Subject: New wide dresser for our bedroom range

Hello,

We sell beds to couples, and many ask for storage to match. We need a wide wooden dresser with large drawers for clothes and a low set of small drawers standing on its top for jewellery. It should be plain, in a pale natural wood that stands daily handling. This is a premium piece, and we expect to sell 300 a year, delivered assembled.

It may be at most 1700 mm wide and 1200 mm high overall, and may reach 570 mm out from the wall. Our stair trolley takes 130 kg. Large drawers must measure at least 550 x 340 mm inside, and four of them must take stacks 180 mm high. Allow 12 kg in each large drawer, 2.5 kg in each small one and 40 kg spread over the main top.

Every drawer should open at least 60% of its length, stop there, and need no more than 50 N. People push drawers shut with one hand, often off centre, and they mustn't jam. The large ones must close quietly. Gaps round the large fronts should be 3 mm at most, yet nothing may stick between a dry heated winter and a humid summer.

It must pass ASTM F2057 for tipping without being fixed to the wall, with or without the small set on top. That includes a 27 kg child on the edge of an open drawer, with all the drawers open and empty. We also want wall anchors supplied, for studs at 406 or 610 mm centres. Tugging a small drawer must not shift the top set.

The maker is a cabinet shop. Its router table can't take a panel as large as the whole main top, and it can't hold long pieces on end for machining.

Regards,
Product buying

---

## What decides the design

Three demands pull against each other: wide drawers that don't jam, small gaps in wood that swells, and a case that stays up with every drawer open.

- **Tipping.** The child is 27.2 kg, or 267 N. With a drawer 300 mm out, the load acts 310 mm in front of the front feet's edge: 83 N m.
- **Swelling.** I allow 1.4% a year across the grain of hard maple, and almost none along it.
- **Jamming.** A push at distance e from the centre, on a drawer guided over length L, wedges when friction exceeds L/2e.

## Two columns, three rows

| Choice | Alternative | Why it loses |
|---|---|---|
| Two columns, openings 653 wide | One drawer right across | 24 kg of clothes, about 12 kg of drawer and a 27 kg child make 63 kg, too much even for a 50 kg slide pair |
| | Three columns | With drawers 550 wide inside, the dresser is about 2000 wide |
| Three rows: one shallow, two deep | Three equal rows | Only about 176 high inside; 180 is needed |
| | A fourth deep row | Adds 260: about 1326 high |
| Slides 400 long | 350 | 334 inside; 340 is needed |
| | 450 | 566 deep; a skirting board over 14 thick pushes it past 570 |
| Roller slides under the large drawers | Wooden runners | Wedge above a friction of 119/(2 x 209) = 0.28, which dry wood reaches |
| 300 stroke | Full 400 stroke | Tips under the child, as worked below |
| 22 mm MDF back | 18 mm MDF | Tips under the child once the top set is off |

The fronts are 182.5 and 256 high. Inside, the large drawers measure 611 x 384, and the deep ones are 200 high.

## Staying upright with every drawer out

I estimate that the empty dresser, all drawers out and its rear feet raised 11 mm by carpet, takes 414 N on a drawer's edge before it tips. Without the top set it takes 299 N. Both figures are still to be tested.

- Full-extension slides would carry about 37 kg of drawers 100 mm further out, which costs 36 N m, and lengthen the lever to 410. That leaves (128 - 36)/0.41 = 224 N, less than the child.
- The back weighs about 18 kg at 750 kg/m3 and sits 449 mm behind the tipping edge. An 18 mm board is 3.3 kg lighter and costs 3.3 x 9.81 x 0.449/0.31 = 47 N. Without the top set that leaves 252 N.

Two anchor straps are screwed through the back into the rear top rail, 1220 apart. That is three stud spaces of 406 or two of 610.

## Large drawers that run and close softly

Undermount soft-close slides carry the drawers. At full stroke 100 mm is still guided, so a push on one knob, 209 off centre, wedges only above a friction of 100/(2 x 209) = 0.24. Rollers run at about 0.03. A deep drawer weighs about 7 kg; with 12 kg in it, that is 19 kg on a 30 kg pair.

The slides set the box: 42 narrower inside than the opening, its bottom recessed 13, with notches and hook holes in the back. Each front reaches 2.5 beyond the sides and 12 below them, which hides all but the edges of the slides.

## Gaps that must swallow the swelling

The fronts grow from the drawer bottom that rests on the slides.

- Between two deep fronts: 231 x 1.4% + 25 x 1.4% = 3.6, so the gap is 4.
- Under the top rail: 158 x 1.4% = 2.2, and 0.3 for the rail's own swelling. That would fill the 2.5 left beside and below the fronts, so the gap here is 3.

The main top is screwed fast at mid-depth. Its outer screws, 125 away, need 1.8 mm and have 3 each way in slotted cleats. Panels, back and drawer bottoms are sheet material, which hardly moves.

## The small set on top

Three bays of 379 hold drawers that slide on wood. Each has one central knob. At full stroke 103 mm is still guided, so at a friction of 0.3 only a push more than 172 off centre would wedge it. With 2.5 kg inside and a friction of 0.3, the pull at full stroke is about 37 N. A block overhead stops the front going in and a turn button coming out, after 252 mm. Turning the button flat frees the drawer.

The uprights have their grain from front to back, so they grow in height with the drawer fronts. Top and bottom swell in depth instead. They are fixed near the front; the top slides on dovetails, the bottom on slotted dowel joints. Two steel plates tie the set to the main top's rear edge, and felt pads protect the surface.

## Pieces, materials and making

| Pieces | Material | Process and what it asks |
|---|---|---|
| Main top, 19 thick | Maple | Three boards, their edges routed before gluing because the whole doesn't fit the table |
| Posts, 46 x 60 | Maple | Cut from moulded stock; joints and foot routed, with round groove ends |
| Rails, cross rails | Maple | Sawn, bored in a jig; dowels, since cross rails can't be held on end for dovetails |
| Stiles | Maple | Sawn; grooves and laps routed |
| Side panels, partition, 18 | Plywood | Sawn; 8 mm tongues routed, raw upright edges hidden in grooves |
| Back, 22 | Veneered MDF | Sawn, drilled and countersunk |
| Drawer fronts 19, walls 16 or 12 | Maple | Sawn; grooves and dovetails routed with the pieces flat |
| Drawer bottoms, top set's back, 6 | Plywood | Sawn rectangles; the top set's back is also drilled and countersunk |
| Cleats, corner blocks, stops | Maple | Sawn; slots and outlines routed, holes drilled |
| Knobs | Maple | Turned from dowel |
| Top set's boards | Maple | Sawn, dovetailed, bored; slots routed |

Maple is pale and hard, and at 705 kg/m3 its weight helps against tipping. Lacquer, sprayed on after gluing, guards it in daily handling; its wear is still to be tested. At 300 a year no moulds or dies pay. Slides and clips, straps, floor glides, pads, tie plates, dowels, washers and screws are bought.

The main top's underside sweeps up to a rounded edge over 35 mm, within the 36 front overhang, so it still lies flat on the frame. The front bottom rail is 41 thick, which equals the back plus the rear rail, so one corner block fits all four corners.

## Building it up

1. Glue up the front and rear frames, and join them with the side panels and partition.
2. Fit the cleats and screw on the top from below, while the rear is open.
3. Fit the corner blocks, then the back, which squares the case, and the straps.
4. Screw in the slides. Glue each drawer round its bottom, add knobs and clips, and push it home.
5. Build the top set, slide its top on from the front and lock it with two screws. Fit its drawers and back, and tie it down.

## Against the brief

The interlocks and stronger slides asked for below are not yet in the model. Its release waits for them, for the frame's sag to be worked out and for the buyer's answer on the gaps.

| Target | Verdict |
|---|---|
| 1700 x 570 x 1200 | Met: 1505 x 516 x 1066.5; damp adds about 7 in depth |
| 130 kg | To be checked: 118 kg as drawn, which leaves 12 kg for the interlocks and the stronger slides' added weight |
| Drawer insides | Met: 611 x 384; four are 200 high |
| Drawer loads | Met for clothes, with the slides at 19 of 30 kg; small drawers rated 30 N. Missed with a child on the edge: 34 kg on the same slides |
| 40 kg on the top | Rated 500 N; sag to be tested |
| Opens 60%, to a stop | Met: 72% large, 71% small |
| 50 N to open | To be tested; estimate 20 to 30 N large before the interlock's drag, about 37 N small |
| No jamming, quiet closing | To be tested |
| Gaps of 3 mm | Missed: 4 between fronts. Under the top rail it is 3, to the rest of the frame 2.5. Question to the buyer: may the 4 stay, or should the large drawers be veneered plywood, which hardly swells but shows its layers? |
| Never sticks | To be tested: under the top rail 3 - 2.2 - 0.3 leaves 0.5 for sag, and between fronts 4 - 3.6 leaves 0.4, with the upper drawer full |
| ASTM F2057 | To be tested; estimates above 267 N |
| Studs | Met: straps 1220 apart |
| Top set stays put | To be tested |
| Premium cost | Not costed |

Weak spots I accept or must test:

- Missed: nothing keeps several full drawers from standing open together. With all six large drawers out at 150 N each, the estimate falls to 110 N, and without the top set the dresser tips by itself. The straps matter. Each column needs an interlock that lets out only one large drawer at a time; its fit behind the drawers must be checked, its drag adds to the pull, and a child on a full drawer must then be tested. The brief's test with every drawer out is still run, with the interlocks disabled.
- A child on a deep drawer loads its slides with about 34 kg, above their 30 kg rating. With clothes it is 7 + 12 + 27 = 46 kg, and under 2 kg less on a shallow drawer, so all six large drawers need 50 kg pairs, still stopped at 300. Few undermount pairs this strong are as short as 400, so supply, fit and added weight must be checked, and their hold tested with the child's weight on the front edge, as ratings are for spread loads.
- No foot stands under the middle. With the drawers shut, half of about 190 kg of drawers, tops and loads ends there, so about 470 N on each bottom rail. That would bend the front one 2.5 mm if it worked alone with free ends. The whole frame's sag, creep included, must be worked out before release; if it closes a gap, the middle needs a foot.
- There are no dust panels between the drawers.

design.py (build123d, millimetres) builds the pieces and their assembly, and ends with product, the parts list, where each made piece names the folder of its shop programs. Its other words: bodies: what moves as one, the first standing still; joins: how the copies of a body hold; joints: a tree, each at 0 in the pose drawn; stops: copies that meet at the end of a range; order: each copy with the way it comes from, and how far; show: about six seconds of the product at work; carries: the load of its use; yearly: how many are made in a year; spec: the ratings, loads, sizes and flows of such a product. Part 1 of 2:

FILE: design.py
"""Maple double dresser with six drawers on undermount slides, and a gallery (top case) with three."""
from collections import namedtuple
from math import acos, asin, atan2, degrees, hypot, radians, sin, sqrt, tan

from build123d import *

# Stock, fits and fasteners
BOARD = 19  # solid pieces over 200 wide are edge-glued panels, drawn as one board
PLY, PANEL = 6, 18  # maple-faced plywood
PLY_GROOVE = 6.4  # takes the thickest sheet that is sold as 6
BACK_T = 22  # maple-veneered MDF, heavy enough to keep the case upright with its drawers out
FIT, PLAY, SIDE_PLAY = 0.2, 0.5, 0.75  # glued fits, loose fits, beside a small drawer
Screw = namedtuple("Screw", "d length clear pilot")  # all screws
LONG_PAN, MID_PAN, STOP_PAN = [Screw(4.2, length, 4.5, 3) for length in (38, 32, 25)]
LOCK_PAN, LONG_CSK = Screw(4.2, 60, 5, 3), Screw(4, 40, 4.5, 2.8)
MID_CSK, GALLERY_CSK, SHORT_CSK, SLIDE_CSK = [Screw(3.5, length, 4, 2.5) for length in (35, 25, 20, 16)]
PAN_D, PAN_H, WASHER_D, WASHER_BORE, WASHER_T, WAVE_T, WAVE_GAP = 8, 3.5, 9, 4.3, 0.8, 0.5, 0.7
Dowel = namedtuple("Dowel", "d length short")  # short: its length in the shallower hole
DOWEL, SMALL_DOWEL = Dowel(8, 40, 20), Dowel(6, 30, 12)
TAIL_D, TAIL_SLOPE, TAIL_L, TAIL_PITCH = 14, 8, 12, 32  # the drawers' dovetails
SLIDING_SLOPE, SLIDING_TAIL_L, SLIDING_TAIL_Y = 14, 8, (78, 357)  # the gallery's sliding dovetails
CORNER_R, TAIL_ROOT_R = 3.5, 2.2  # left by the router

# Top
HEIGHT, TOP_W, NOSE_R, UNDER_R = 914, 1505, 6, 70
TOP_D, OVERHANG, REAR_OVERHANG = 514, 36, 8
STRIP = TOP_D / 3  # three boards, each routed aslant on the table before they are glued
STRIP_DOWELS = (-600, 0, 600)
UNDER_TOP, DEPTH = HEIGHT - BOARD, TOP_D - OVERHANG - REAR_OVERHANG
UNDER_ANGLE = degrees(acos((UNDER_R - BOARD + NOSE_R) / (UNDER_R - NOSE_R)))
UNDER_RUN = NOSE_R + (UNDER_R - NOSE_R) * sin(radians(UNDER_ANGLE))

# Frames
OPENING_W, STILE_W, POST_W, POST_R = 653, 32, 46, 25
FLOOR_GAP, BOTTOM_RAIL_H, TOP_RAIL_H = 89, 60, 38
KNEE_Z, KNEE_IN, TOE_IN, TOE_R = 58, 10.5, 15, 3
GLIDE_D, GLIDE_H, GLIDE_X = 20, 5, 31
GLIDE_Y, STUD = 18, Screw(4, 22, 4.5, 2.8)
POST_D, BOTTOM_RAIL_T, REBATE_W = 60, BACK_T + BOARD, 18
TOP_DOWELS, BOTTOM_DOWELS, STILE_DOWELS = (10, 28), (12, 30, 48), (-8, 8)
CROSS_D, CROSS_DOWELS = 30, (8, 22)
INNER = STILE_W / 2 + OPENING_W
SILL, LINTEL = FLOOR_GAP + BOTTOM_RAIL_H, UNDER_TOP - TOP_RAIL_H
RAIL_DOWEL_Z = [FLOOR_GAP + z for z in BOTTOM_DOWELS] + [LINTEL + z for z in TOP_DOWELS]

# Panels, cleats, corner blocks, back and wall straps
PANEL_SETBACK, TONGUE_T, TONGUE_L, SHOULDER = 6, 8, 10, 12
PANEL_X, PANEL_W = POST_W - PANEL_SETBACK - PANEL, DEPTH - 2 * POST_D
CLEAT_W, CLEAT_H, CLEAT_SCREWS, TOP_SCREW_Y, CLEAT_SLOT = 26, 19, (-80, 80), 125, 6
CORNER_T, CORNER_LEG, CORNER_HEEL, CORNER_EAR, CORNER_SCREW, CORNER_FILLET = 25, 110, 60, 26, 97, 6
CORNER_Z = FLOOR_GAP + BOTTOM_RAIL_H / 2
BACK_W, BACK_Z = 2 * (INNER + REBATE_W - PLAY), FLOOR_GAP + 10
BACK_SCREW_X, BACK_SCREW_Z = (-500, -200, 200, 500), (230, 480, 730)
STRAP_X, STRAP_Z = (-610, 610), LINTEL + TOP_RAIL_H / 2  # 1220 apart, to meet wall studs at centres of 406 or 610
STRAP_W, STRAP_L, STRAP_T, STRAP_TAIL, STRAP_SLOT_Z = 25, 400, 1.5, 100, 16
PLATE_W, PLATE_L, PLATE_T, PLATE_END, BUCKLE_L, BUCKLE_T = 32, 34, 2, 10, 28, 7

# Drawers
SHALLOW_H, DEEP_H, EASE_R = 182.5, 256, 1.5  # the shallow front stays 3 under the top rail, as the two swell by 2.5
GAP, ROW_GAP = 2.5, 4  # between a front and the frame, and between two fronts, which swell by 3.6
KNOB_D, SMALL_KNOB_D, KNOB_PITCH = 30, 26, 418
KNOB_L, DOME_R, RIM_R, COVE_R, NECK_D, BASE_D = 28, 22, 4, 7, 14, 20  # the large knob from the side
WALL, SMALL_WALL, SHALLOW_SIDE_H, DEEP_SIDE_H = 16, 12, 159, 219
SMALL_DRAWER_L, SMALL_FLOOR = 355, 8
STOP_T, STOP_W, STOP_R, STOP_TAIL, STOP_PIVOT, STOP_RISE = 12, 20, 8, 45, 13, 11

# Undermount slides: the faces that meet them have the sizes of the usual pattern (Blum Tandem and its like)
SLIDE_L, STROKE, SLIDE_Y = 400, 300, BOARD + 2
SLIDE_SIDE, SLIDE_UNDER, RECESS = 21, 14.5, 13  # from the case to a side's inner face, under a side, and on up to the bottom
NOTCH_W, NOTCH_H, HOOK_D, HOOK_DEPTH, HOOK_IN, HOOK_Z = 35, 17, 6, 10, 7, 24  # in a drawer's back; the notch is the recess and the cutter's round high
SLIDE_SCREW_Z, FRONT_SCREW_Y, REAR_SCREW_Y = 37, (28, 45), 45
SLIDE_T, SLIDE_FIT, TRACK_L, TRACK_H, RAIL_X, RAIL_W, RAIL_H, LUG = 2, 0.1, 412, 45, 35, 22, 11.5, 4
CLIP_W, CLIP_T, CLIP_Z, CLIP_SCREW_X, CLIP_SCREW_Z = 50, 6, 5, (62, 86), 12
ARM_L, ARM_T, ARM_H, TRIGGER_L, LEAD_W, LEAD_L, BARB_Y, BARB_L, BARB = 50, 2, 6, 20, 4, 12, 58, 8, 1.5
SLIDE_H, RAIL_FLANK = SLIDE_UNDER + RECESS, RAIL_X + RAIL_W / 2

# Gallery
GALLERY_TOP_W, BAY_W, BAY_H, GALLERY_BOTTOM_T, SMALL_GAP, SMALL_GAP_Z = 1295, 379, 114, 18, 1.5, 1
GALLERY_TOP_D, GALLERY_REBATE, GALLERY_SCREW_Z = 406, 13, (40, 105)
# The uprights show their end grain. Top and bottom are fast to them at the front, and swell toward the rear
FAST_DOWELS, FREE_DOWELS, DOWEL_SLOT, BOTTOM_ROOM = (25, 85), (200, 320), 8, 5
LOCK_Y, LOCK_BORE_D, LOCK_BORE_L = 55, 11, 86  # a screw up through each end
GALLERY_DOWELS = FAST_DOWELS + FREE_DOWELS
BLOCK_W, BLOCK_D, BLOCK_T, BLOCK_SCREWS = 100, 60, 9, (-25, 25)
PAD_D, PAD_T, PAD_Y = 16, 1.5, (15, 345)
TIE_L, TIE_W, TIE_T = 40, 15, 2  # rear plates, so that a pull on a small drawer can't drag or tip the gallery
TIE_PITCH = BOARD / 2 + PAD_T + GALLERY_BOTTOM_T / 2
GALLERY_D, GALLERY_H, BAY_PITCH = GALLERY_TOP_D - OVERHANG, GALLERY_BOTTOM_T + BAY_H, BAY_W + BOARD
BAY_X, UPRIGHT_X = [i * BAY_PITCH for i in (-1, 0, 1)], [i * BAY_PITCH / 2 for i in (-3, -1, 1, 3)]
GALLERY_INNER = UPRIGHT_X[-1] - BOARD / 2
TIE_X = [s * (GALLERY_INNER + GALLERY_REBATE / 2) for s in (-1, 1)]


class Drawer(namedtuple("Drawer", "name front_w front_h front_z width length wall side_h back_h floor tails knobs")):
    """Heights count from the lower edge of the sides."""
    inside = property(lambda d: d.length - BOARD - WALL)
    groove = property(lambda d: d.wall / 2 - 1)
    bottom_w = property(lambda d: d.width - 2 * (d.wall - d.groove + PLAY))
    tail_t = property(lambda d: d.wall - TAIL_D / 2)
    middle = property(lambda d: d.front_z + d.front_h / 2)


def large_drawer(name, height, side_h, tails):
    return Drawer(name, OPENING_W - 2 * GAP, height, GAP - SLIDE_UNDER, OPENING_W - 2 * (SLIDE_SIDE - WALL), BOARD + SLIDE_L, WALL,
                  side_h, side_h, RECESS, [TAIL_PITCH * (i + 1) for i in range(tails)], (-KNOB_PITCH / 2, KNOB_PITCH / 2))


SHALLOW = large_drawer("Shallow", SHALLOW_H, SHALLOW_SIDE_H, tails=4)
DEEP = large_drawer("Deep", DEEP_H, DEEP_SIDE_H, tails=6)
SMALL = Drawer("Small", BAY_W - 2 * SMALL_GAP, BAY_H - 2 * SMALL_GAP_Z, SMALL_GAP_Z, BAY_W - 2 * SIDE_PLAY, SMALL_DRAWER_L,
               SMALL_WALL, BAY_H - SMALL_GAP_Z, BAY_H - STOP_RISE - 2, SMALL_FLOOR, (26, 56, 86), (0,))
SLIDE_Z = [SILL + row * (DEEP_H + ROW_GAP) for row in (2, 1, 0)]
CROSS_Z = [z - BOARD / 2 for z in SLIDE_Z[:2]]
COLUMN_X = [s * (STILE_W + OPENING_W) / 2 for s in (-1, 1)]

# Where the panels stand (right, left, partition), and the screws that two pieces share
PANELS = [Pos(INNER + PANEL_X, DEPTH / 2), Pos(-INNER - PANEL_X, DEPTH / 2) * Rot(0, 0, 180), Pos(-TONGUE_T / 2, DEPTH / 2)]
TOP_SCREW_X = [(place * Pos(-CLEAT_W / 2, 0)).position.X for place in PANELS]
BACK_SCREWS = ([(s * (INNER + REBATE_W / 2), z) for s in (-1, 0, 1) for z in BACK_SCREW_Z]
               + [(x, z) for x in BACK_SCREW_X for z in (CORNER_Z, STRAP_Z)])
GALLERY_SCREWS = [(x, z) for x in (*TIE_X, *UPRIGHT_X[1:3]) for z in GALLERY_SCREW_Z]

LEFT, RIGHT, FRONT, REAR, DOWN, UP = (-1, 0, 0), (1, 0, 0), (0, -1, 0), (0, 1, 0), (0, 0, -1), (0, 0, 1)
MIN, MID, MAX = Align.MIN, Align.CENTER, Align.MAX
TURNED = Rot(0, 0, 180)


def facing(way, points):
    """Places on a face that looks that way."""
    return [Plane(origin=point, z_dir=way).location for point in points]


def bore(way, points, d, depth):
    with Locations(*facing(way, points)):
        Hole(d / 2, depth)


def pilot(way, points, screw, through):
    """Pilot holes for screws that first pass through so much of another piece."""
    bore(way, points, screw.pilot, screw.length - through + 0.5)


def countersink(way, points, screw, depth):
    with Locations(*facing(way, points)):
        CounterSinkHole(screw.clear / 2, screw.d, depth, 90)


def dowel_holes(way, points, dowel, deep=False):
    bore(way, points, dowel.d, (dowel.length - dowel.short if deep else dowel.short) + 1)


def dovetail(run, length, slope, fit=0):
    """A round-ended tail or socket along x, widening from z = 0 to its tip."""
    with BuildPart() as tail:
        with BuildSketch(Plane.XY.offset(length)):
            SlotCenterToCenter(run, TAIL_D - fit)
        extrude(amount=-length, taper=slope)
    return tail.part


def root_width(length, slope, fit=0):
    return TAIL_D - fit - 2 * length * tan(radians(slope))


def edge_section(length):
    """A top's edge: a round nose that sweeps back into the underside."""
    with BuildSketch() as section:
        with BuildLine():
            under = CenterArc((UNDER_RUN, UNDER_R), UNDER_R, -90, -UNDER_ANGLE)
            nose = TangentArc(under @ 1, (NOSE_R, BOARD), tangent=under % 1)
            Polyline(nose @ 1, (length, BOARD), (length, 0), under @ 0)
        make_face()
    return section.sketch


def top_board(width, depth, nosed):
    with BuildPart() as board:
        with BuildSketch(Plane.XZ):
            with Locations((-width / 2, 0)):
                add(edge_section(width / 2))
        extrude(amount=-depth)
        if nosed:
            with BuildSketch(Plane.YZ):
                add(edge_section(depth))
            extrude(amount=-width, mode=Mode.INTERSECT)
            with Locations((-width / 2, 0, 0)):  # the nose runs round the corner
                Box(NOSE_R, NOSE_R, BOARD, align=MIN, mode=Mode.SUBTRACT)
            revolve(board.faces().filter_by(Plane.XZ).sort_by(Axis.Y)[0], Axis((NOSE_R - width / 2, NOSE_R, 0), UP), 90)
        mirror(about=Plane.YZ)
    return board.part


def top_strip(i):
    with BuildPart() as strip:
        add(top_board(TOP_W, STRIP, nosed=i == 0))
        y = OVERHANG + DEPTH / 2 + (i - 1) * TOP_SCREW_Y - i * STRIP
        pilot(DOWN, [(x, y, 0) for x in TOP_SCREW_X], MID_PAN, CLEAT_H + WASHER_T)
        if i > 0:
            dowel_holes(FRONT, [(x, 0, BOARD / 2) for x in STRIP_DOWELS], SMALL_DOWEL, deep=True)
        if i < 2:
            dowel_holes(REAR, [(x, STRIP, BOARD / 2) for x in STRIP_DOWELS], SMALL_DOWEL)
        else:
            pilot(REAR, [(x, STRIP, BOARD / 2) for x in TIE_X], GALLERY_CSK, TIE_T)
    return strip.part


def make_top_front_board():
    return top_strip(0)


def make_top_middle_board():
    return top_strip(1)


def make_top_rear_board():
    return top_strip(2)


def post_outline(width):
    """A post from one side, its inner face at 0: a hollow under the rail, then a taper to the toe."""
    with BuildSketch() as outline:
        with BuildLine():
            taper = Line((TOE_IN, GLIDE_H), (KNEE_IN, KNEE_Z))
            knee = TangentArc(taper @ 1, (0, FLOOR_GAP), tangent=taper % 1)
            Polyline(knee @ 1, (0, UNDER_TOP), (width, UNDER_TOP), (width, GLIDE_H), taper @ 0)
        make_face()
        fillet(outline.vertices().group_by(Axis.Y)[0], TOE_R)
    return outline.sketch


def opening_holes(way, x, rear):
    """Where a post or stile faces the drawers: pilots for the slides, and in front the cross rails' dowels."""
    places = [(x, y, z + SLIDE_SCREW_Z) for y in ([REAR_SCREW_Y] if rear else FRONT_SCREW_Y) for z in SLIDE_Z]
    pilot(way, places, SLIDE_CSK, SLIDE_T)
    if not rear:
        dowel_holes(way, [(x, SLIDE_Y + y, z) for y in CROSS_DOWELS for z in CROSS_Z], SMALL_DOWEL)


def post(inset):
    """The right post of a frame whose rails stand back by inset: inner face at x = 0, floor at z = 0."""
    with BuildPart() as part:
        with BuildSketch() as section:
            Rectangle(POST_W, POST_D, align=MIN)
            fillet(section.vertices().sort_by_distance((POST_W, 0))[0], POST_R)
        extrude(amount=UNDER_TOP)
        extrude(Plane.XZ * post_outline(POST_W), -POST_D, mode=Mode.INTERSECT)
        extrude(Plane((0, POST_D, 0), x_dir=FRONT, z_dir=LEFT) * post_outline(POST_D), -POST_W, mode=Mode.INTERSECT)
        with BuildSketch(Plane.XZ.offset(-POST_D)):
            x = PANEL_X + TONGUE_T / 2
            SlotCenterPoint((x, UNDER_TOP), (x, FLOOR_GAP + SHOULDER - CORNER_R), TONGUE_T + FIT)
        extrude(amount=TONGUE_L + PLAY, mode=Mode.SUBTRACT)
        dowel_holes(LEFT, [(0, inset + BOARD / 2, z) for z in RAIL_DOWEL_Z], DOWEL)
        opening_holes(LEFT, 0, rear=inset > 0)
        pilot(DOWN, [(GLIDE_X, GLIDE_Y, GLIDE_H)], STUD, 0)
        if inset:
            with BuildSketch(Plane.XZ):
                with Locations((0, FLOOR_GAP)):
                    RectangleRounded(2 * REBATE_W, HEIGHT, 2 * CORNER_R, align=(MID, MIN))
            extrude(amount=-inset, mode=Mode.SUBTRACT)
            pilot(FRONT, [(REBATE_W / 2, inset, z) for z in BACK_SCREW_Z], MID_CSK, BACK_T)
    return part.part


def make_front_right_post():
    return post(0)


def make_front_left_post():
    return mirror(post(0), Plane.YZ)


def make_rear_left_post():
    return post(BACK_T)


def make_rear_right_post():
    return mirror(post(BACK_T), Plane.YZ)


def rail(bottom, rear):
    height = BOTTOM_RAIL_H if bottom else TOP_RAIL_H
    thickness = BOTTOM_RAIL_T if bottom and not rear else BOARD
    with BuildPart() as part:
        Box(2 * INNER, thickness, height, align=(MID, MIN, MIN))
        for s in (-1, 1):
            dowel_holes((s, 0, 0), [(s * INNER, BOARD / 2, z) for z in (BOTTOM_DOWELS if bottom else TOP_DOWELS)], DOWEL)
        dowel_holes(UP if bottom else DOWN, [(x, BOARD / 2, height if bottom else 0) for x in STILE_DOWELS], DOWEL)
        if bottom:
            pilot(REAR, [(s * (INNER + PANEL_X - CORNER_SCREW), thickness, height / 2) for s in (-1, 1)], LONG_CSK, CORNER_EAR)
        if rear:
            pilot(FRONT, [(x, 0, height / 2) for x in BACK_SCREW_X], MID_CSK, BACK_T)
        if rear and not bottom:
            pilot(FRONT, [(x, 0, height / 2) for x in STRAP_X], LONG_CSK, BACK_T + PLATE_T)
    return part.part


def make_front_top_rail():
    return rail(bottom=False, rear=False)


def make_front_bottom_rail():
    return rail(bottom=True, rear=False)


def make_rear_top_rail():
    return rail(bottom=False, rear=True)


def make_rear_bottom_rail():
    return rail(bottom=True, rear=True)


def stile(inset):
    """Lapped behind both rails and grooved for the partition; floor at z = 0."""
    with BuildPart() as part:
        with BuildSketch(Plane.YZ):
            Polygon((POST_D, FLOOR_GAP), (POST_D, UNDER_TOP), (inset + BOARD, UNDER_TOP), (inset + BOARD, LINTEL), (inset, LINTEL),
                    (inset, SILL), (BOTTOM_RAIL_T, SILL), (BOTTOM_RAIL_T, FLOOR_GAP), align=None)
        extrude(amount=STILE_W / 2, both=True)
        with Locations((0, POST_D, 0)):
            Box(TONGUE_T + FIT, TONGUE_L + PLAY, HEIGHT, align=(MID, MAX, MIN), mode=Mode.SUBTRACT)
        for way, z in ((DOWN, SILL), (UP, LINTEL)):
            dowel_holes(way, [(x, inset + BOARD / 2, z) for x in STILE_DOWELS], DOWEL)
        for s in (-1, 1):
            opening_holes((s, 0, 0), s * STILE_W / 2, rear=inset > 0)
        if inset:
            pilot(FRONT, [(0, inset, z) for z in BACK_SCREW_Z], MID_CSK, BACK_T)
    return part.part


def make_front_stile():
    return stile(0)


def make_rear_stile():
    return stile(BACK_T)


def make_cross_rail():
    """Ties post to stile under the front ends of a pair of slides."""
    with BuildPart() as part:
        Box(OPENING_W, CROSS_D, BOARD, align=(MID, MIN, MID))
        for s in (-1, 1):
            dowel_holes((s, 0, 0), [(s * OPENING_W / 2, y, 0) for y in CROSS_DOWELS], SMALL_DOWEL, deep=True)
    return part.part


def make_partition():
    """Tongues flush with the face x = 0, which takes the cleat; floor at z = 0."""
    with BuildPart() as panel:
        with Locations((0, 0, FLOOR_GAP)):
            Box(PANEL, PANEL_W, UNDER_TOP - FLOOR_GAP, align=(MIN, MID, MIN))
            Box(TONGUE_T, PANEL_W + 2 * TONGUE_L, UNDER_TOP - FLOOR_GAP, align=(MIN, MID, MIN))
        pilot(LEFT, [(0, y, UNDER_TOP - CLEAT_H / 2) for y in CLEAT_SCREWS], LONG_CSK, CLEAT_W)
    return panel.part


def make_side_panel():
    with BuildPart() as panel:
        add(make_partition())
        with BuildSketch(Plane.YZ):
            with Locations(*[(s * (PANEL_W / 2 + TONGUE_L), FLOOR_GAP) for s in (-1, 1)]):
                RectangleRounded(2 * TONGUE_L, 2 * SHOULDER, CORNER_R)
        extrude(amount=TONGUE_T, mode=Mode.SUBTRACT)
        pilot(LEFT, [(0, s * (DEPTH / 2 - BOTTOM_RAIL_T - CORNER_SCREW), CORNER_Z) for s in (-1, 1)], LONG_CSK, CORNER_EAR)
    return panel.part


def make_cleat():
    """Holds the top fast in the middle, and through slots further out, where it swells and shrinks."""
    with BuildPart() as cleat:
        Box(CLEAT_W, PANEL_W - 2 * PLAY, CLEAT_H, align=(MAX, MID, MAX))
        with BuildSketch():
            with Locations(*[(-CLEAT_W / 2, s * TOP_SCREW_Y) for s in (-1, 1)]):
                SlotCenterToCenter(CLEAT_SLOT, MID_PAN.clear, rotation=90)
        extrude(amount=-CLEAT_H, mode=Mode.SUBTRACT)
        bore(UP, [(-CLEAT_W / 2, 0, 0)], MID_PAN.clear, CLEAT_H)
        countersink(LEFT, [(-CLEAT_W, y, -CLEAT_H / 2) for y in CLEAT_SCREWS], LONG_CSK, CLEAT_W)
    return cleat.part


DIAGONAL = Rot(0, 0, 45)  # a corner block's grain runs across the corner
CORNER_SEATS = [DIAGONAL * place for place in facing(REAR, [(CORNER_SCREW, CORNER_EAR, 0)]) + facing(RIGHT, [(CORNER_EAR, CORNER_SCREW, 0)])]

def make_corner_block():
    half = [(CORNER_HEEL, 0), (CORNER_LEG, 0), (CORNER_LEG, CORNER_EAR), (CORNER_LEG - CORNER_EAR, CORNER_EAR)]
    with BuildPart() as block:
        with BuildSketch() as outline:
            with Locations(DIAGONAL):
                Polygon(*half, *[(y, x) for x, y in reversed(half)], align=None)
            fillet(outline.vertices().group_by(Axis.Y)[1].filter_by_position(Axis.X, -CORNER_HEEL, CORNER_HEEL), CORNER_FILLET)
        extrude(amount=CORNER_T / 2, both=True)
        with Locations(*CORNER_SEATS):
            CounterSinkHole(LONG_CSK.clear / 2, LONG_CSK.d, CORNER_EAR, 90)
    return block.part


def make_back():
    with BuildPart() as back:
        with Locations((0, 0, BACK_Z)):
            Box(BACK_W, BACK_T, UNDER_TOP - BACK_Z - PLAY, align=(MID, MAX, MIN))
        countersink(REAR, [(x, 0, z) for x, z in BACK_SCREWS], MID_CSK, BACK_T)
        bore(REAR, [(x, 0, STRAP_Z) for x in STRAP_X], LONG_CSK.clear, BACK_T)
    return back.part

def drawer_end(kind, width, thickness, low, height):
    """A front or back, inner face at y = 0, with half-blind sockets and a stopped groove for the bottom."""
    with BuildPart() as end:
        with Locations((0, 0, low)):
            Box(width, thickness, height, align=(MID, MAX, MIN))
        with BuildSketch(Plane.XZ):
            with Locations((0, kind.floor + PLY_GROOVE / 2)):
                SlotCenterToCenter(kind.bottom_w, PLY_GROOVE)
        extrude(amount=kind.groove, mode=Mode.SUBTRACT)
        sockets = [Pos(s * kind.width / 2, z) for s in (-1, 1) for z in kind.tails]
        with Locations(*[Plane.XZ * place for place in sockets]):
            add(dovetail(2 * kind.tail_t, TAIL_L, TAIL_SLOPE), mode=Mode.SUBTRACT)
        with BuildSketch(Plane.XZ):  # a chamfer clears the tails' roots
            with Locations(*sockets):
                SlotCenterToCenter(2 * (kind.tail_t - PLAY), root_width(TAIL_L, TAIL_SLOPE) + 2 * TAIL_ROOT_R)
        extrude(amount=TAIL_ROOT_R, taper=45, mode=Mode.SUBTRACT)
    return end.part


def drawer_front(kind):
    with BuildPart() as front:
        add(drawer_end(kind, kind.front_w, BOARD, kind.front_z, kind.front_h))
        fillet(front.edges().group_by(Axis.Y)[0], EASE_R)
        bore(REAR, [(x, 0, kind.middle) for x in kind.knobs], LONG_PAN.clear, BOARD)
        if kind is not SMALL:  # rebated flush with the sides, so that a lip hides the slides
            with Locations(*[(s * (kind.width + WALL) / 2, 0, kind.middle) for s in (-1, 1)]):
                Box(WALL, TAIL_L, kind.front_h, align=(MID, MAX, MID), mode=Mode.SUBTRACT)
            places = [(s * (OPENING_W / 2 - x), 0, CLIP_SCREW_Z - SLIDE_UNDER) for s in (-1, 1) for x in CLIP_SCREW_X]
            pilot(REAR, places, SHORT_CSK, CLIP_T)
    return front.part


def drawer_back(kind):
    with BuildPart() as back:
        add(drawer_end(kind, kind.width, WALL, 0, kind.back_h))
        fillet(back.edges().filter_by(Axis.X).group_by(Axis.Z)[-1], EASE_R)
        if kind is SMALL:
            pilot(REAR, [(0, 0, kind.back_h - STOP_PIVOT)], STOP_PAN, STOP_T + WAVE_GAP)
        else:  # notches for the slides, and holes for their hooks
            with BuildSketch(Plane.XZ):
                with Locations(*[(s * kind.width / 2, 0) for s in (-1, 1)]):
                    RectangleRounded(2 * (WALL + NOTCH_W), 2 * NOTCH_H, CORNER_R)
            extrude(amount=WALL, mode=Mode.SUBTRACT)
            bore(FRONT, [(s * (kind.width / 2 - WALL - HOOK_IN), -WALL, HOOK_Z) for s in (-1, 1)], HOOK_D, HOOK_DEPTH)
    return back.part


def tail_outline():
    """A drawer's tail, standing on the shoulder at y = 0. It is routed lying flat, so its back is flat and its roots are round"""
    half = [(TAIL_D, -1), (TAIL_D, 0), (root_width(TAIL_L, TAIL_SLOPE, FIT) / 2, 0), ((TAIL_D - FIT) / 2, TAIL_L)]
    with BuildSketch() as tail:
        Polygon(*half, *[(-x, y) for x, y in reversed(half)], align=None)
        fillet(tail.vertices().sort_by_distance((0, 0))[:2], TAIL_ROOT_R)
    return tail.sketch


def drawer_side(kind):
    """Outer face at x = 0; the same at both ends, so that it serves left and right."""
    with BuildPart() as side:
        Box(kind.wall, kind.inside, kind.side_h, align=(MIN, MID, MIN))
        fillet(side.edges().filter_by(Axis.Y).group_by(Axis.Z)[-1], EASE_R)
        with BuildSketch(Plane.YZ):
            with Locations(*[Pos(s * kind.inside / 2, z) * Rot(0, 0, -90 * s) for s in (-1, 1) for z in kind.tails]):
                add(tail_outline())
        extrude(amount=kind.tail_t)
        with Locations((kind.wall, 0, kind.floor)):
            Box(kind.groove, kind.inside, PLY_GROOVE, align=(MAX, MID, MIN), mode=Mode.SUBTRACT)
    return side.part


def drawer_bottom(kind):
    with BuildPart() as bottom:
        Box(kind.bottom_w, kind.inside + 2 * (kind.groove - PLAY), PLY, align=(MID, MID, MIN))
    return bottom.part


def make_shallow_front():
    return drawer_front(SHALLOW)


def make_deep_front():
    return drawer_front(DEEP)


def make_small_front():
    return drawer_front(SMALL)


def make_shallow_side():
    return drawer_side(SHALLOW)


def make_deep_side():
    return drawer_side(DEEP)


def make_small_side():
    return drawer_side(SMALL)


def make_shallow_back():
    return drawer_back(SHALLOW)


def make_deep_back():
    return drawer_back(DEEP)


def make_small_back():
    return drawer_back(SMALL)


def make_large_bottom():
    return drawer_bottom(DEEP)


def make_small_bottom():
    return drawer_bottom(SMALL)


def make_pivot_stop():
    """A small drawer's turn button: upright it catches the block overhead, laid over it lets the drawer out.
    A wave washer keeps it set, and should that ease, its long tail hangs it upright."""
    with BuildPart() as stop:
        with BuildSketch():
            with Locations((-STOP_TAIL, 0)):
                RectangleRounded(STOP_TAIL + STOP_PIVOT + STOP_RISE, STOP_W, STOP_R, align=(MIN, MID))
        extrude(amount=STOP_T)
        bore(UP, [(0, 0, STOP_T)], STOP_PAN.clear, STOP_T)
    return stop.part


def knob_profile(d):
    """Dome, rim, cove and base of a mushroom knob, from its tip; the small knob is the large one to scale."""
    rim_x, cove_x = KNOB_D / 2 - RIM_R, NECK_D / 2 + COVE_R
    dome = Vector(0, KNOB_L - DOME_R)
    rim = dome + (rim_x, sqrt((DOME_R - RIM_R) ** 2 - rim_x ** 2))
    cove = Vector(cove_x, rim.Y - sqrt((RIM_R + COVE_R) ** 2 - (cove_x - rim_x) ** 2))
    base = Vector(BASE_D / 2, cove.Y - sqrt(COVE_R ** 2 - (cove_x - BASE_D / 2) ** 2))
    point, way, k = Vector(0, KNOB_L), RIGHT, d / KNOB_D
    with BuildLine() as profile:
        for end in (rim + (rim - dome).normalized() * RIM_R, rim + (cove - rim).normalized() * RIM_R, base):
            point, way = end, TangentArc(point * k, end * k, tangent=way) % 1
        Line(base * k, (base.X * k, 0))
    return profile.line


def knob(d):
    with BuildPart() as part:
        with BuildSketch(Plane.XZ):
            with BuildLine():
                add(knob_profile(d))
                Polyline((BASE_D / 2 * d / KNOB_D, 0), (0, 0), (0, KNOB_L * d / KNOB_D))
            make_face()
        revolve(axis=Axis.Z)
        pilot(DOWN, [(0, 0, 0)], LONG_PAN, BOARD)
    return part.part


def make_knob():
    return knob(KNOB_D)


def make_small_knob():
    return knob(SMALL_KNOB_D)


def dowel_seats(way, fronts):
    """The shallow half of a gallery joint, from its front end: holes at the front, slots further back."""
    for front in map(Vector, fronts):
        dowel_holes(way, [front + (0, y, 0) for y in FAST_DOWELS], SMALL_DOWEL)
        with BuildSketch(Plane(front, x_dir=REAR, z_dir=way)) as slots:
            with Locations(*[(y, 0) for y in FREE_DOWELS]):
                SlotCenterToCenter(DOWEL_SLOT, SMALL_DOWEL.d + FIT)
        extrude(slots.sketch, -SMALL_DOWEL.short - 1, mode=Mode.SUBTRACT)


def sliding_tail(x, z):
    """Along an upright's upper edge: unglued, it holds the top down and lets it swell."""
    first, last = SLIDING_TAIL_Y
    with Locations(Plane((x, (first + last) / 2, z), x_dir=REAR, z_dir=UP)):
        add(dovetail(last - first, SLIDING_TAIL_L, SLIDING_SLOPE, FIT))


def make_gallery_top():
    """Slides onto the uprights from the front, where two screws lock it."""
    with BuildPart() as top:
        add(top_board(GALLERY_TOP_W, GALLERY_TOP_D, nosed=True))
        with Locations(*[Plane((x, GALLERY_TOP_D, 0), x_dir=REAR, z_dir=UP) for x in UPRIGHT_X]):
            add(dovetail(2 * (GALLERY_D - SLIDING_TAIL_Y[0]), SLIDING_TAIL_L, SLIDING_SLOPE), mode=Mode.SUBTRACT)
        pilot(DOWN, [(x, OVERHANG + LOCK_Y, 0) for x in UPRIGHT_X[::3]], LOCK_PAN, GALLERY_H - LOCK_BORE_L)
        pilot(DOWN, [(x + dx, OVERHANG + BOARD + BLOCK_D / 2, 0) for x in BAY_X for dx in BLOCK_SCREWS], SHORT_CSK, BLOCK_T)
    return top.part


def make_gallery_bottom():
    """Its rear edge stands clear of the back."""
    with BuildPart() as bottom:
        Box(2 * GALLERY_INNER, GALLERY_D - PLY - BOTTOM_ROOM, GALLERY_BOTTOM_T, align=(MID, MIN, MIN))
        dowel_seats(UP, [(x, 0, GALLERY_BOTTOM_T) for x in UPRIGHT_X[1:3]])
        for s in (-1, 1):
            dowel_holes((s, 0, 0), [(s * GALLERY_INNER, y, GALLERY_BOTTOM_T / 2) for y in GALLERY_DOWELS], SMALL_DOWEL, deep=True)
    return bottom.part


def make_gallery_right_end():
    """Inner face at x = 0."""
    with BuildPart() as end:
        Box(BOARD, GALLERY_D, GALLERY_H, align=MIN)
        with Locations((0, GALLERY_D, 0)):
            Box(GALLERY_REBATE, PLY, GALLERY_H, align=(MIN, MAX, MIN), mode=Mode.SUBTRACT)
        sliding_tail(BOARD / 2, GALLERY_H)
        with Locations(*facing(DOWN, [(BOARD / 2, LOCK_Y, 0)])):
            CounterBoreHole(LOCK_PAN.clear / 2, LOCK_BORE_D / 2, LOCK_BORE_L, GALLERY_H)
        dowel_seats(LEFT, [(0, 0, GALLERY_BOTTOM_T / 2)])
        pilot(REAR, [(GALLERY_REBATE / 2, GALLERY_D - PLY, z) for z in GALLERY_SCREW_Z], GALLERY_CSK, PLY)
        pilot(REAR, [(GALLERY_REBATE / 2, GALLERY_D - PLY, GALLERY_BOTTOM_T / 2)], GALLERY_CSK, PLY + TIE_T)
    return end.part


def make_gallery_left_end():
    return mirror(make_gallery_right_end(), Plane.YZ)


def make_gallery_divider():
    with BuildPart() as divider:
        Box(BOARD, GALLERY_D - PLY, BAY_H, align=(MID, MIN, MIN))
        sliding_tail(0, BAY_H)
        dowel_holes(DOWN, [(0, y, 0) for y in GALLERY_DOWELS], SMALL_DOWEL, deep=True)
        pilot(REAR, [(0, GALLERY_D - PLY, z - GALLERY_BOTTOM_T) for z in GALLERY_SCREW_Z], GALLERY_CSK, PLY)
    return divider.part


def make_gallery_back():
    with BuildPart() as back:
        Box(2 * (GALLERY_INNER + GALLERY_REBATE - PLAY), PLY, GALLERY_H - PLAY, align=(MID, MAX, MIN))
        countersink(REAR, [(x, 0, z) for x, z in GALLERY_SCREWS], GALLERY_CSK, PLY)
        bore(REAR, [(x, 0, GALLERY_BOTTOM_T / 2) for x in TIE_X], GALLERY_CSK.clear, PLY)
    return back.part


def make_stop_block():
    with BuildPart() as block:
        Box(BLOCK_W, BLOCK_D, BLOCK_T, align=(MID, MID, MAX))
        countersink(DOWN, [(x, 0, -BLOCK_T) for x in BLOCK_SCREWS], SHORT_CSK, BLOCK_T)
    return block.part


# Bought parts
def turned(*points):
    with BuildPart() as part:
        with BuildSketch(Plane.XZ):
            Polygon(*points, align=None)
        revolve(axis=Axis.Z)
    return part.part


def make_screw(screw, pan=False):
    r, length = screw.d / 2, screw.length
    head = [(r, 0), (PAN_D / 2, 0), (PAN_D / 2, 2), (2.6, PAN_H), (0, PAN_H)] if pan else [(r, -r), (screw.d, 0), (0, 0)]
    return turned((0, -length), (0.3, -length), (r, screw.d - length), *head)


def make_dowel(dowel):
    """Its short length lies under z = 0."""
    r, low, high = dowel.d / 2 - 0.05, -dowel.short, dowel.length - dowel.short
    return turned((0, low), (r - 1, low), (r, low + 1), (r, high - 1), (r - 1, high), (0, high))


def make_washer(thickness):
    return turned((WASHER_BORE / 2, 0), (WASHER_D / 2, 0), (WASHER_D / 2, thickness), (WASHER_BORE / 2, thickness))


def make_glide():
    r, top = GLIDE_D / 2, GLIDE_H + STUD.length
    return turned((0, 0), (r - 2, 0), (r, GLIDE_H - 2), (r, GLIDE_H), (STUD.d / 2, GLIDE_H), (STUD.d / 2, top - STUD.d), (0.3, top), (0, top))


def make_pad():
    return turned((0, -PAD_T), (PAD_D / 2, -PAD_T), (PAD_D / 2, 0), (0, 0))


TIE_HOLES = [(0, TIE_T, s * TIE_PITCH / 2) for s in (-1, 1)]


def make_tie_plate():
    with BuildPart() as plate:
        Box(TIE_W, TIE_T, TIE_L, align=(MID, MIN, MID))
        countersink(REAR, TIE_HOLES, GALLERY_CSK, TIE_T)
    return plate.part


def make_strap_plate():
    """Its screw at the origin, the slot for the webbing below."""
    with BuildPart() as plate:
        with BuildSketch(Plane.XZ):
            with Locations((0, PLATE_END)):
                RectangleRounded(PLATE_W, PLATE_L, 2 * PLATE_T, align=(MID, MAX))
            with Locations((0, -STRAP_SLOT_Z)):
                Rectangle(STRAP_W + 1, 2 * STRAP_T, align=(MID, MIN), mode=Mode.SUBTRACT)
        extrude(amount=-PLATE_T)
        countersink(REAR, [(0, PLATE_T, 0)], LONG_CSK, PLATE_T)
    return plate.part


def make_strap():
    """From its middle, where the buckle sits; the tail that tightens it hangs behind."""
    half = STRAP_L / 2 - STRAP_SLOT_Z + STRAP_T
    with BuildPart() as strap:
        Box(STRAP_W, PLATE_T + STRAP_T, 2 * half, align=(MID, MIN, MID))
        Box(STRAP_W, PLATE_T, 2 * (half - STRAP_T), align=(MID, MIN, MID), mode=Mode.SUBTRACT)
        with Locations((0, PLATE_T + STRAP_T, 0)):
            Box(STRAP_W, STRAP_T, STRAP_TAIL, align=(MID, MIN, MAX))
    return strap.part


def make_buckle():
    with BuildPart() as buckle:
        Box(PLATE_W, BUCKLE_T, BUCKLE_L, align=(MID, MIN, MID))
        fillet(buckle.edges().filter_by(Axis.Y), PLATE_T)
        with Locations((0, PLATE_T, 0)):
            Box(STRAP_W, 2 * STRAP_T, BUCKLE_L, align=(MID, MIN, MID), mode=Mode.SUBTRACT)
    return buckle.part


# A left-hand slide: the case's face at x = 0, its underside at z = 0. It runs on rollers; these, its closing spring and its damper are not drawn
CARRIAGE_Z, LUG_Y = SLIDE_H - RAIL_H / 2, BOARD + SLIDE_L - 3 * LUG
SLIDE_SEATS = [(SLIDE_T, y, SLIDE_SCREW_Z) for y in (*FRONT_SCREW_Y, DEPTH - REAR_SCREW_Y)]
CLIP_SEATS = [(x, BOARD + CLIP_T, CLIP_SCREW_Z) for x in CLIP_SCREW_X]


def make_slide_track():
    """The half that is screwed to the case; the ends of its groove stop the rail."""
    wall, length = 2 * (SLIDE_T + SLIDE_FIT), BOARD + SLIDE_L - SLIDE_Y
    with BuildPart() as track:
        with BuildSketch(Plane.XZ.offset(-SLIDE_Y)):
            Rectangle(SLIDE_T, TRACK_H, align=MIN)
            Rectangle(RAIL_X, SLIDE_T, align=MIN)
        extrude(amount=-TRACK_L)
        with BuildSketch(Plane.XZ.offset(-SLIDE_Y)):
            with Locations((RAIL_X, 0)):
                Rectangle(SLIDE_T, CARRIAGE_Z, align=(MID, MIN))
            with Locations((RAIL_X, CARRIAGE_Z)):
                Rectangle(RAIL_W - wall, RAIL_H - wall)
        extrude(amount=-length)
        with Locations((RAIL_X, LUG_Y + LUG, CARRIAGE_Z)):
            Box(LUG + 2 * PLAY, STROKE + LUG, RAIL_H, align=(MID, MAX, MIN), mode=Mode.SUBTRACT)
        countersink(RIGHT, SLIDE_SEATS, SLIDE_CSK, SLIDE_T)
    return track.part


def make_slide_rail():
    """The half under the drawer's bottom, with a window for the clip and a hook for the drawer's back."""
    hook_x, hook_y = SLIDE_SIDE + HOOK_IN, BOARD + SLIDE_L
    with BuildPart() as slide:
        with BuildSketch(Plane.XZ.offset(-SLIDE_Y)):
            with Locations((RAIL_X, CARRIAGE_Z)):
                Rectangle(RAIL_W, RAIL_H)
                Rectangle(RAIL_W - 2 * SLIDE_T, RAIL_H - 2 * SLIDE_T, mode=Mode.SUBTRACT)
                Rectangle(3 * SLIDE_T, RAIL_H, align=(MID, MAX), mode=Mode.SUBTRACT)
        extrude(amount=SLIDE_Y - hook_y - SLIDE_T)
        with Locations((RAIL_X, LUG_Y, SLIDE_H)):
            Box(LUG, LUG, SLIDE_T + LUG / 2, align=(MID, MIN, MAX))
        with Locations((RAIL_FLANK, BARB_Y, CARRIAGE_Z)):
            Box(SLIDE_T, BARB_L + PLAY, ARM_H + 2 * SLIDE_FIT, align=(MAX, MIN, MID), mode=Mode.SUBTRACT)
        with Locations((hook_x, hook_y, SLIDE_H)):
            Box(HOOK_D + SLIDE_T, SLIDE_T, HOOK_Z - RECESS + HOOK_D, align=(MID, MIN, MIN))
        with Locations(*facing(FRONT, [(hook_x, hook_y, SLIDE_UNDER + HOOK_Z)])):
            Cylinder(HOOK_D / 2 - FIT, HOOK_DEPTH - SLIDE_T, align=(MID, MID, MIN))
        chamfer(slide.edges().filter_by(GeomType.CIRCLE).sort_by(Axis.Y)[0], SLIDE_T)
    return slide.part


def make_slide_clip():
    """Under the drawer's front: it snaps into the rail, and a pull on the trigger lets go. Its ramp, which sets the front's height, is not drawn"""
    with BuildPart() as clip:
        with Locations((RAIL_FLANK, BOARD, CLIP_Z)):
            Box(CLIP_W, CLIP_T, SLIDE_H - CLIP_Z, align=MIN)
        with BuildSketch(Plane((RAIL_FLANK, 0, CARRIAGE_Z))):
            with Locations((0, BOARD)):
                Rectangle(ARM_T, ARM_L, align=MIN)
            with Locations((0, BOARD + ARM_L)):  # the trigger; its slope leads the rail in
                Polygon((0, 0), (TRIGGER_L, 0), (TRIGGER_L, LEAD_W), (LEAD_W, LEAD_L), align=None)
            Polygon((0, BARB_Y), (0, BARB_Y + BARB_L), (-BARB, BARB_Y + ARM_T), (-BARB, BARB_Y), align=None)
        extrude(amount=ARM_H / 2, both=True)
        countersink(REAR, CLIP_SEATS, SHORT_CSK, CLIP_T)
    return clip.part


# Places. The rear frame is the front one turned round, its rails set in by the back's thickness.
FRAMES = [(Pos(), 0), (Pos(0, DEPTH) * TURNED, BACK_T)]
REAR_FRAME = FRAMES[1][0]
GALLERY = Pos(0, TOP_D - OVERHANG - GALLERY_D, HEIGHT + PAD_T)
CLEATS = [place * Pos(0, 0, UNDER_TOP) for place in PANELS]
TOP_SEATS = [cleat * p for cleat in CLEATS for p in facing(DOWN, [(-CLEAT_W / 2, i * TOP_SCREW_Y, -CLEAT_H) for i in (-1, 0, 1)])]

CORNERS = [frame * Pos(s * (INNER + PANEL_X), BOTTOM_RAIL_T, CORNER_Z) * Rot(0, 0, 45 * s) for frame, _ in FRAMES for s in (-1, 1)]
SLIDES = [Pos(x, 0, z) for z in SLIDE_Z for x in COLUMN_X]
STRAPS = [Pos(x, DEPTH, STRAP_Z - STRAP_L / 2) for x in STRAP_X]
TIES = [Pos(x, TOP_D - OVERHANG, HEIGHT - BOARD / 2 + TIE_PITCH / 2) for x in TIE_X]
BLOCKS = [GALLERY * Pos(x, BOARD + BLOCK_D / 2, GALLERY_H) for x in BAY_X]
DRAWERS = ([(kind, place * Pos(0, BOARD, SLIDE_UNDER)) for kind, place in zip([SHALLOW] * 2 + [DEEP] * 4, SLIDES)]
           + [(SMALL, GALLERY * Pos(x, BOARD, GALLERY_BOTTOM_T)) for x in BAY_X])
PIVOTS = [at * Plane((0, kind.inside, kind.back_h - STOP_PIVOT), x_dir=UP, z_dir=FRONT).location for kind, at in DRAWERS if kind is SMALL]


def on_slides(side, piece):
    """Copies of a left-hand piece in every opening: on the left (-1), or mirrored on the right (1)."""
    piece = mirror(piece, Plane.YZ) if side > 0 else piece
    return [place * Pos(side * OPENING_W / 2, 0) * piece for place in SLIDES]


def slide_screws(way, seats):
    """Places of the screws on both sides of every opening, from those on its left."""
    return [place * p for place in SLIDES for s in (-1, 1)
            for p in facing((-s * way[0], way[1], 0), [(s * (OPENING_W / 2 - x), y, z) for x, y, z in seats])]


def in_drawers(kinds, places, piece):
    """Copies of a piece, at these places in every drawer of these kinds."""
    return [at * place * piece for kind, at in DRAWERS if kind in kinds for place in places(kind)]


def front_places(kind):
    return [Pos()]


def back_places(kind):
    return [Pos(0, kind.inside) * TURNED]

def side_places(kind):
    return [Pos(-kind.width / 2, kind.inside / 2), Pos(kind.width / 2, kind.inside / 2) * TURNED]


def bottom_places(kind):
    return [Pos(0, kind.inside / 2, kind.floor)]


def knob_places(kind):
    return facing(FRONT, [(x, -BOARD, kind.middle) for x in kind.knobs])


def knob_screw_places(kind):
    return facing(REAR, [(x, 0, kind.middle) for x in kind.knobs])


if __name__ == "__main__":
    side_panel, cross_rail, cleat, corner = make_side_panel(), make_cross_rail(), make_cleat(), make_corner_block()
    pivot_stop, divider, block = make_pivot_stop(), make_gallery_divider(), make_stop_block()
    dowel, small_dowel, glide, pad = make_dowel(DOWEL), make_dowel(SMALL_DOWEL), make_glide(), make_pad()
    washer, wave_washer, tie_plate = make_washer(WASHER_T), make_washer(WAVE_T), make_tie_plate()
    track, slide_rail, clip = make_slide_track(), make_slide_rail(), make_slide_clip()
    strap, strap_plate, buckle = make_strap(), make_strap_plate(), make_buckle()
    lock_pan, long_pan, mid_pan, stop_pan = [make_screw(screw, pan=True) for screw in (LOCK_PAN, LONG_PAN, MID_PAN, STOP_PAN)]
    long_csk, mid_csk, gallery_csk, short_csk, slide_csk = [make_screw(screw) for screw in (LONG_CSK, MID_CSK, GALLERY_CSK, SHORT_CSK, SLIDE_CSK)]
    assembly = Compound(children=[
        Pos(0, -OVERHANG, UNDER_TOP) * make_top_front_board(),  # Top front board-1
        Pos(0, STRIP - OVERHANG, UNDER_TOP) * make_top_middle_board(),  # Top middle board-1
        Pos(0, 2 * STRIP - OVERHANG, UNDER_TOP) * make_top_rear_board(),  # Top rear board-1
        *[p * small_dowel for i in (1, 2) for p in facing(REAR, [(x, i * STRIP - OVERHANG, UNDER_TOP + BOARD / 2) for x in STRIP_DOWELS])],  # Top dowel
        Pos(-INNER, 0) * make_front_left_post(),  # Front left post-1
        Pos(INNER, 0) * make_front_right_post(),  # Front right post-1
        REAR_FRAME * Pos(INNER, 0) * make_rear_left_post(),  # Rear left post-1
        REAR_FRAME * Pos(-INNER, 0) * make_rear_right_post(),  # Rear right post-1
        Pos(0, 0, LINTEL) * make_front_top_rail(),  # Front top rail-1
        Pos(0, 0, FLOOR_GAP) * make_front_bottom_rail(),  # Front bottom rail-1
        REAR_FRAME * Pos(0, BACK_T, LINTEL) * make_rear_top_rail(),  # Rear top rail-1
        REAR_FRAME * Pos(0, BACK_T, FLOOR_GAP) * make_rear_bottom_rail(),  # Rear bottom rail-1
        Pos() * make_front_stile(),  # Front stile-1
        REAR_FRAME * make_rear_stile(),  # Rear stile-1
        *[frame * p * dowel for frame, y in FRAMES for s in (-1, 1) for p in facing(RIGHT, [(s * INNER, y + BOARD / 2, z) for z in RAIL_DOWEL_Z])],  # Rail dowel
        *[frame * Pos(x, y + BOARD / 2, z) * dowel for frame, y in FRAMES for z in (SILL, LINTEL) for x in STILE_DOWELS],  # Stile dowel
        *[Pos(x, SLIDE_Y, z) * cross_rail for x in COLUMN_X for z in CROSS_Z],  # Cross rail
        *[p * small_dowel for s in (-1, 1) for x, way in ((STILE_W / 2, s), (INNER, -s)) for p in facing((way, 0, 0), [(s * x, SLIDE_Y + y, z) for z in CROSS_Z for y in CROSS_DOWELS])],  # Cross dowel
        *[place * side_panel for place in PANELS[:2]],  # Side panel
        PANELS[2] * make_partition(),  # Partition-1
        *[place * cleat for place in CLEATS],  # Cleat
        *[place * p * long_csk for place in CLEATS for p in facing(LEFT, [(-CLEAT_W, y, -CLEAT_H / 2) for y in CLEAT_SCREWS])],  # Cleat screw
        *[seat * washer for seat in TOP_SEATS],  # Top washer
        *[seat * Pos(0, 0, WASHER_T) * mid_pan for seat in TOP_SEATS],  # Top screw
        *[place * corner for place in CORNERS],  # Corner block
        *[place * seat * long_csk for place in CORNERS for seat in CORNER_SEATS],  # Corner screw
        *[frame * Pos(s * (INNER + GLIDE_X), GLIDE_Y) * glide for frame, _ in FRAMES for s in (-1, 1)],  # Floor glide
        *on_slides(-1, track),  # Left slide track
        *on_slides(1, track),  # Right slide track
        *on_slides(-1, slide_rail),  # Left slide rail
        *on_slides(1, slide_rail),  # Right slide rail
        *[p * slide_csk for p in slide_screws(RIGHT, SLIDE_SEATS)],  # Slide screw
        *on_slides(-1, clip),  # Left slide clip
        *on_slides(1, clip),  # Right slide clip
        *[p * short_csk for p in slide_screws(REAR, CLIP_SEATS)],  # Clip screw
        Pos(0, DEPTH) * make_back(),  # Back-1
        *[p * mid_csk for p in facing(REAR, [(x, DEPTH, z) for x, z in BACK_SCREWS])],  # Back screw
        *[place * strap for place in STRAPS],  # Wall strap
        *[place * buckle for place in STRAPS],  # Strap buckle
        *[place * Rot(0, turn, 0) * Pos(0, 0, STRAP_L / 2) * strap_plate for place in STRAPS for turn in (0, 180)],  # Strap plate
        *[p * long_csk for p in facing(REAR, [(x, DEPTH + PLATE_T, STRAP_Z) for x in STRAP_X])],  # Strap screw
        *in_drawers([SHALLOW], front_places, make_shallow_front()),  # Shallow front
        *in_drawers([DEEP], front_places, make_deep_front()),  # Deep front
        *in_drawers([SMALL], front_places, make_small_front()),  # Small front
        *in_drawers([SHALLOW], side_places, make_shallow_side()),  # Shallow side
        *in_drawers([DEEP], side_places, make_deep_side()),  # Deep side
        *in_drawers([SMALL], side_places, make_small_side()),  # Small side
        *in_drawers([SHALLOW], back_places, make_shallow_back()),  # Shallow back
        *in_drawers([DEEP], back_places, make_deep_back()),  # Deep back
        *in_drawers([SMALL], back_places, make_small_back()),  # Small back
        *in_drawers([SHALLOW, DEEP], bottom_places, make_large_bottom()),  # Large bottom
        *in_drawers([SMALL], bottom_places, make_small_bottom()),  # Small bottom
        *in_drawers([SHALLOW, DEEP], knob_places, make_knob()),  # Knob
        *in_drawers([SMALL], knob_places, make_small_knob()),  # Small knob
        *in_drawers([SHALLOW, DEEP, SMALL], knob_screw_places, long_pan),  # Knob screw
        *[place * pivot_stop for place in PIVOTS],  # Pivot stop
        *[place * Pos(0, 0, STOP_T) * wave_washer for place in PIVOTS],  # Wave washer
        *[place * Pos(0, 0, STOP_T + WAVE_GAP) * stop_pan for place in PIVOTS],  # Stop screw
        GALLERY * Pos(0, -OVERHANG, GALLERY_H) * make_gallery_top(),  # Gallery top-1
        GALLERY * make_gallery_bottom(),  # Gallery bottom-1
        GALLERY * Pos(-GALLERY_INNER, 0) * make_gallery_left_end(),  # Gallery left end-1
        GALLERY * Pos(GALLERY_INNER, 0) * make_gallery_right_end(),  # Gallery right end-1
        *[GALLERY * Pos(x, 0, GALLERY_BOTTOM_T) * divider for x in UPRIGHT_X[1:3]],  # Gallery divider
        *[GALLERY * p * lock_pan for p in facing(DOWN, [(x, LOCK_Y, LOCK_BORE_L) for x in UPRIGHT_X[::3]])],  # Lock screw
        *[GALLERY * Pos(x, y, GALLERY_BOTTOM_T) * small_dowel for x in UPRIGHT_X[1:3] for y in GALLERY_DOWELS],  # Divider dowel
        *[GALLERY * p * small_dowel for s in (-1, 1) for p in facing((-s, 0, 0), [(s * GALLERY_INNER, y, GALLERY_BOTTOM_T / 2) for y in GALLERY_DOWELS])],  # End dowel
        GALLERY * Pos(0, GALLERY_D) * make_gallery_back(),  # Gallery back-1
        *[GALLERY * p * gallery_csk for p in facing(REAR, [(x, GALLERY_D, z) for x, z in GALLERY_SCREWS])],  # Gallery screw
        *[place * block for place in BLOCKS],  # Stop block
        *[place * p * short_csk for place in BLOCKS for p in facing(DOWN, [(x, 0, -BLOCK_T) for x in BLOCK_SCREWS])],  # Block screw
        *[GALLERY * Pos(x, y) * pad for x in UPRIGHT_X for y in PAD_Y],  # Felt pad
        *[place * tie_plate for place in TIES],  # Tie plate
        *[place * p * gallery_csk for place in TIES for p in facing(REAR, TIE_HOLES)],  # Tie screw
    ])


def named(piece, *numbers):
    return [f"{piece}-{n}" for n in numbers]


def run_of(piece, first, last):
    return named(piece, *range(first, last + 1))


def put(copies, way=UP, travel=50):
    return {"put": copies.split(", ") if isinstance(copies, str) else copies, "from": list(way), "travel": travel}


def glued(one, others):
    return [[one, other, "glue"] for other in others]


def dowelled(a, b, dowels):
    return glued(a, [b] + dowels) + glued(b, dowels)


SOLID = ["Top front board", "Top middle board", "Top rear board", "Front left post", "Front right post", "Rear left post", "Rear right post",
         "Front top rail", "Front bottom rail", "Rear top rail", "Rear bottom rail", "Front stile", "Rear stile", "Cross rail", "Cleat",
         "Corner block", "Pivot stop", "Knob", "Small knob", "Gallery top", "Gallery bottom", "Gallery left end", "Gallery right end",
         "Gallery divider", "Stop block"] + [f"{kind.name} {wall}" for kind in (SHALLOW, DEEP, SMALL) for wall in ("front", "side", "back")]
PLYWOOD = ["Side panel", "Partition", "Large bottom", "Small bottom", "Gallery back"]
# Lacquer is listed with each piece, but is sprayed after gluing, so that the joints stay bare
pieces = {name: {"folder": name.lower().replace(" ", "_"), "material": material, "finish": "maple"}
          for names, material in ((SOLID, "maple"), (PLYWOOD, "plywood"), (["Back"], "MDF")) for name in names}
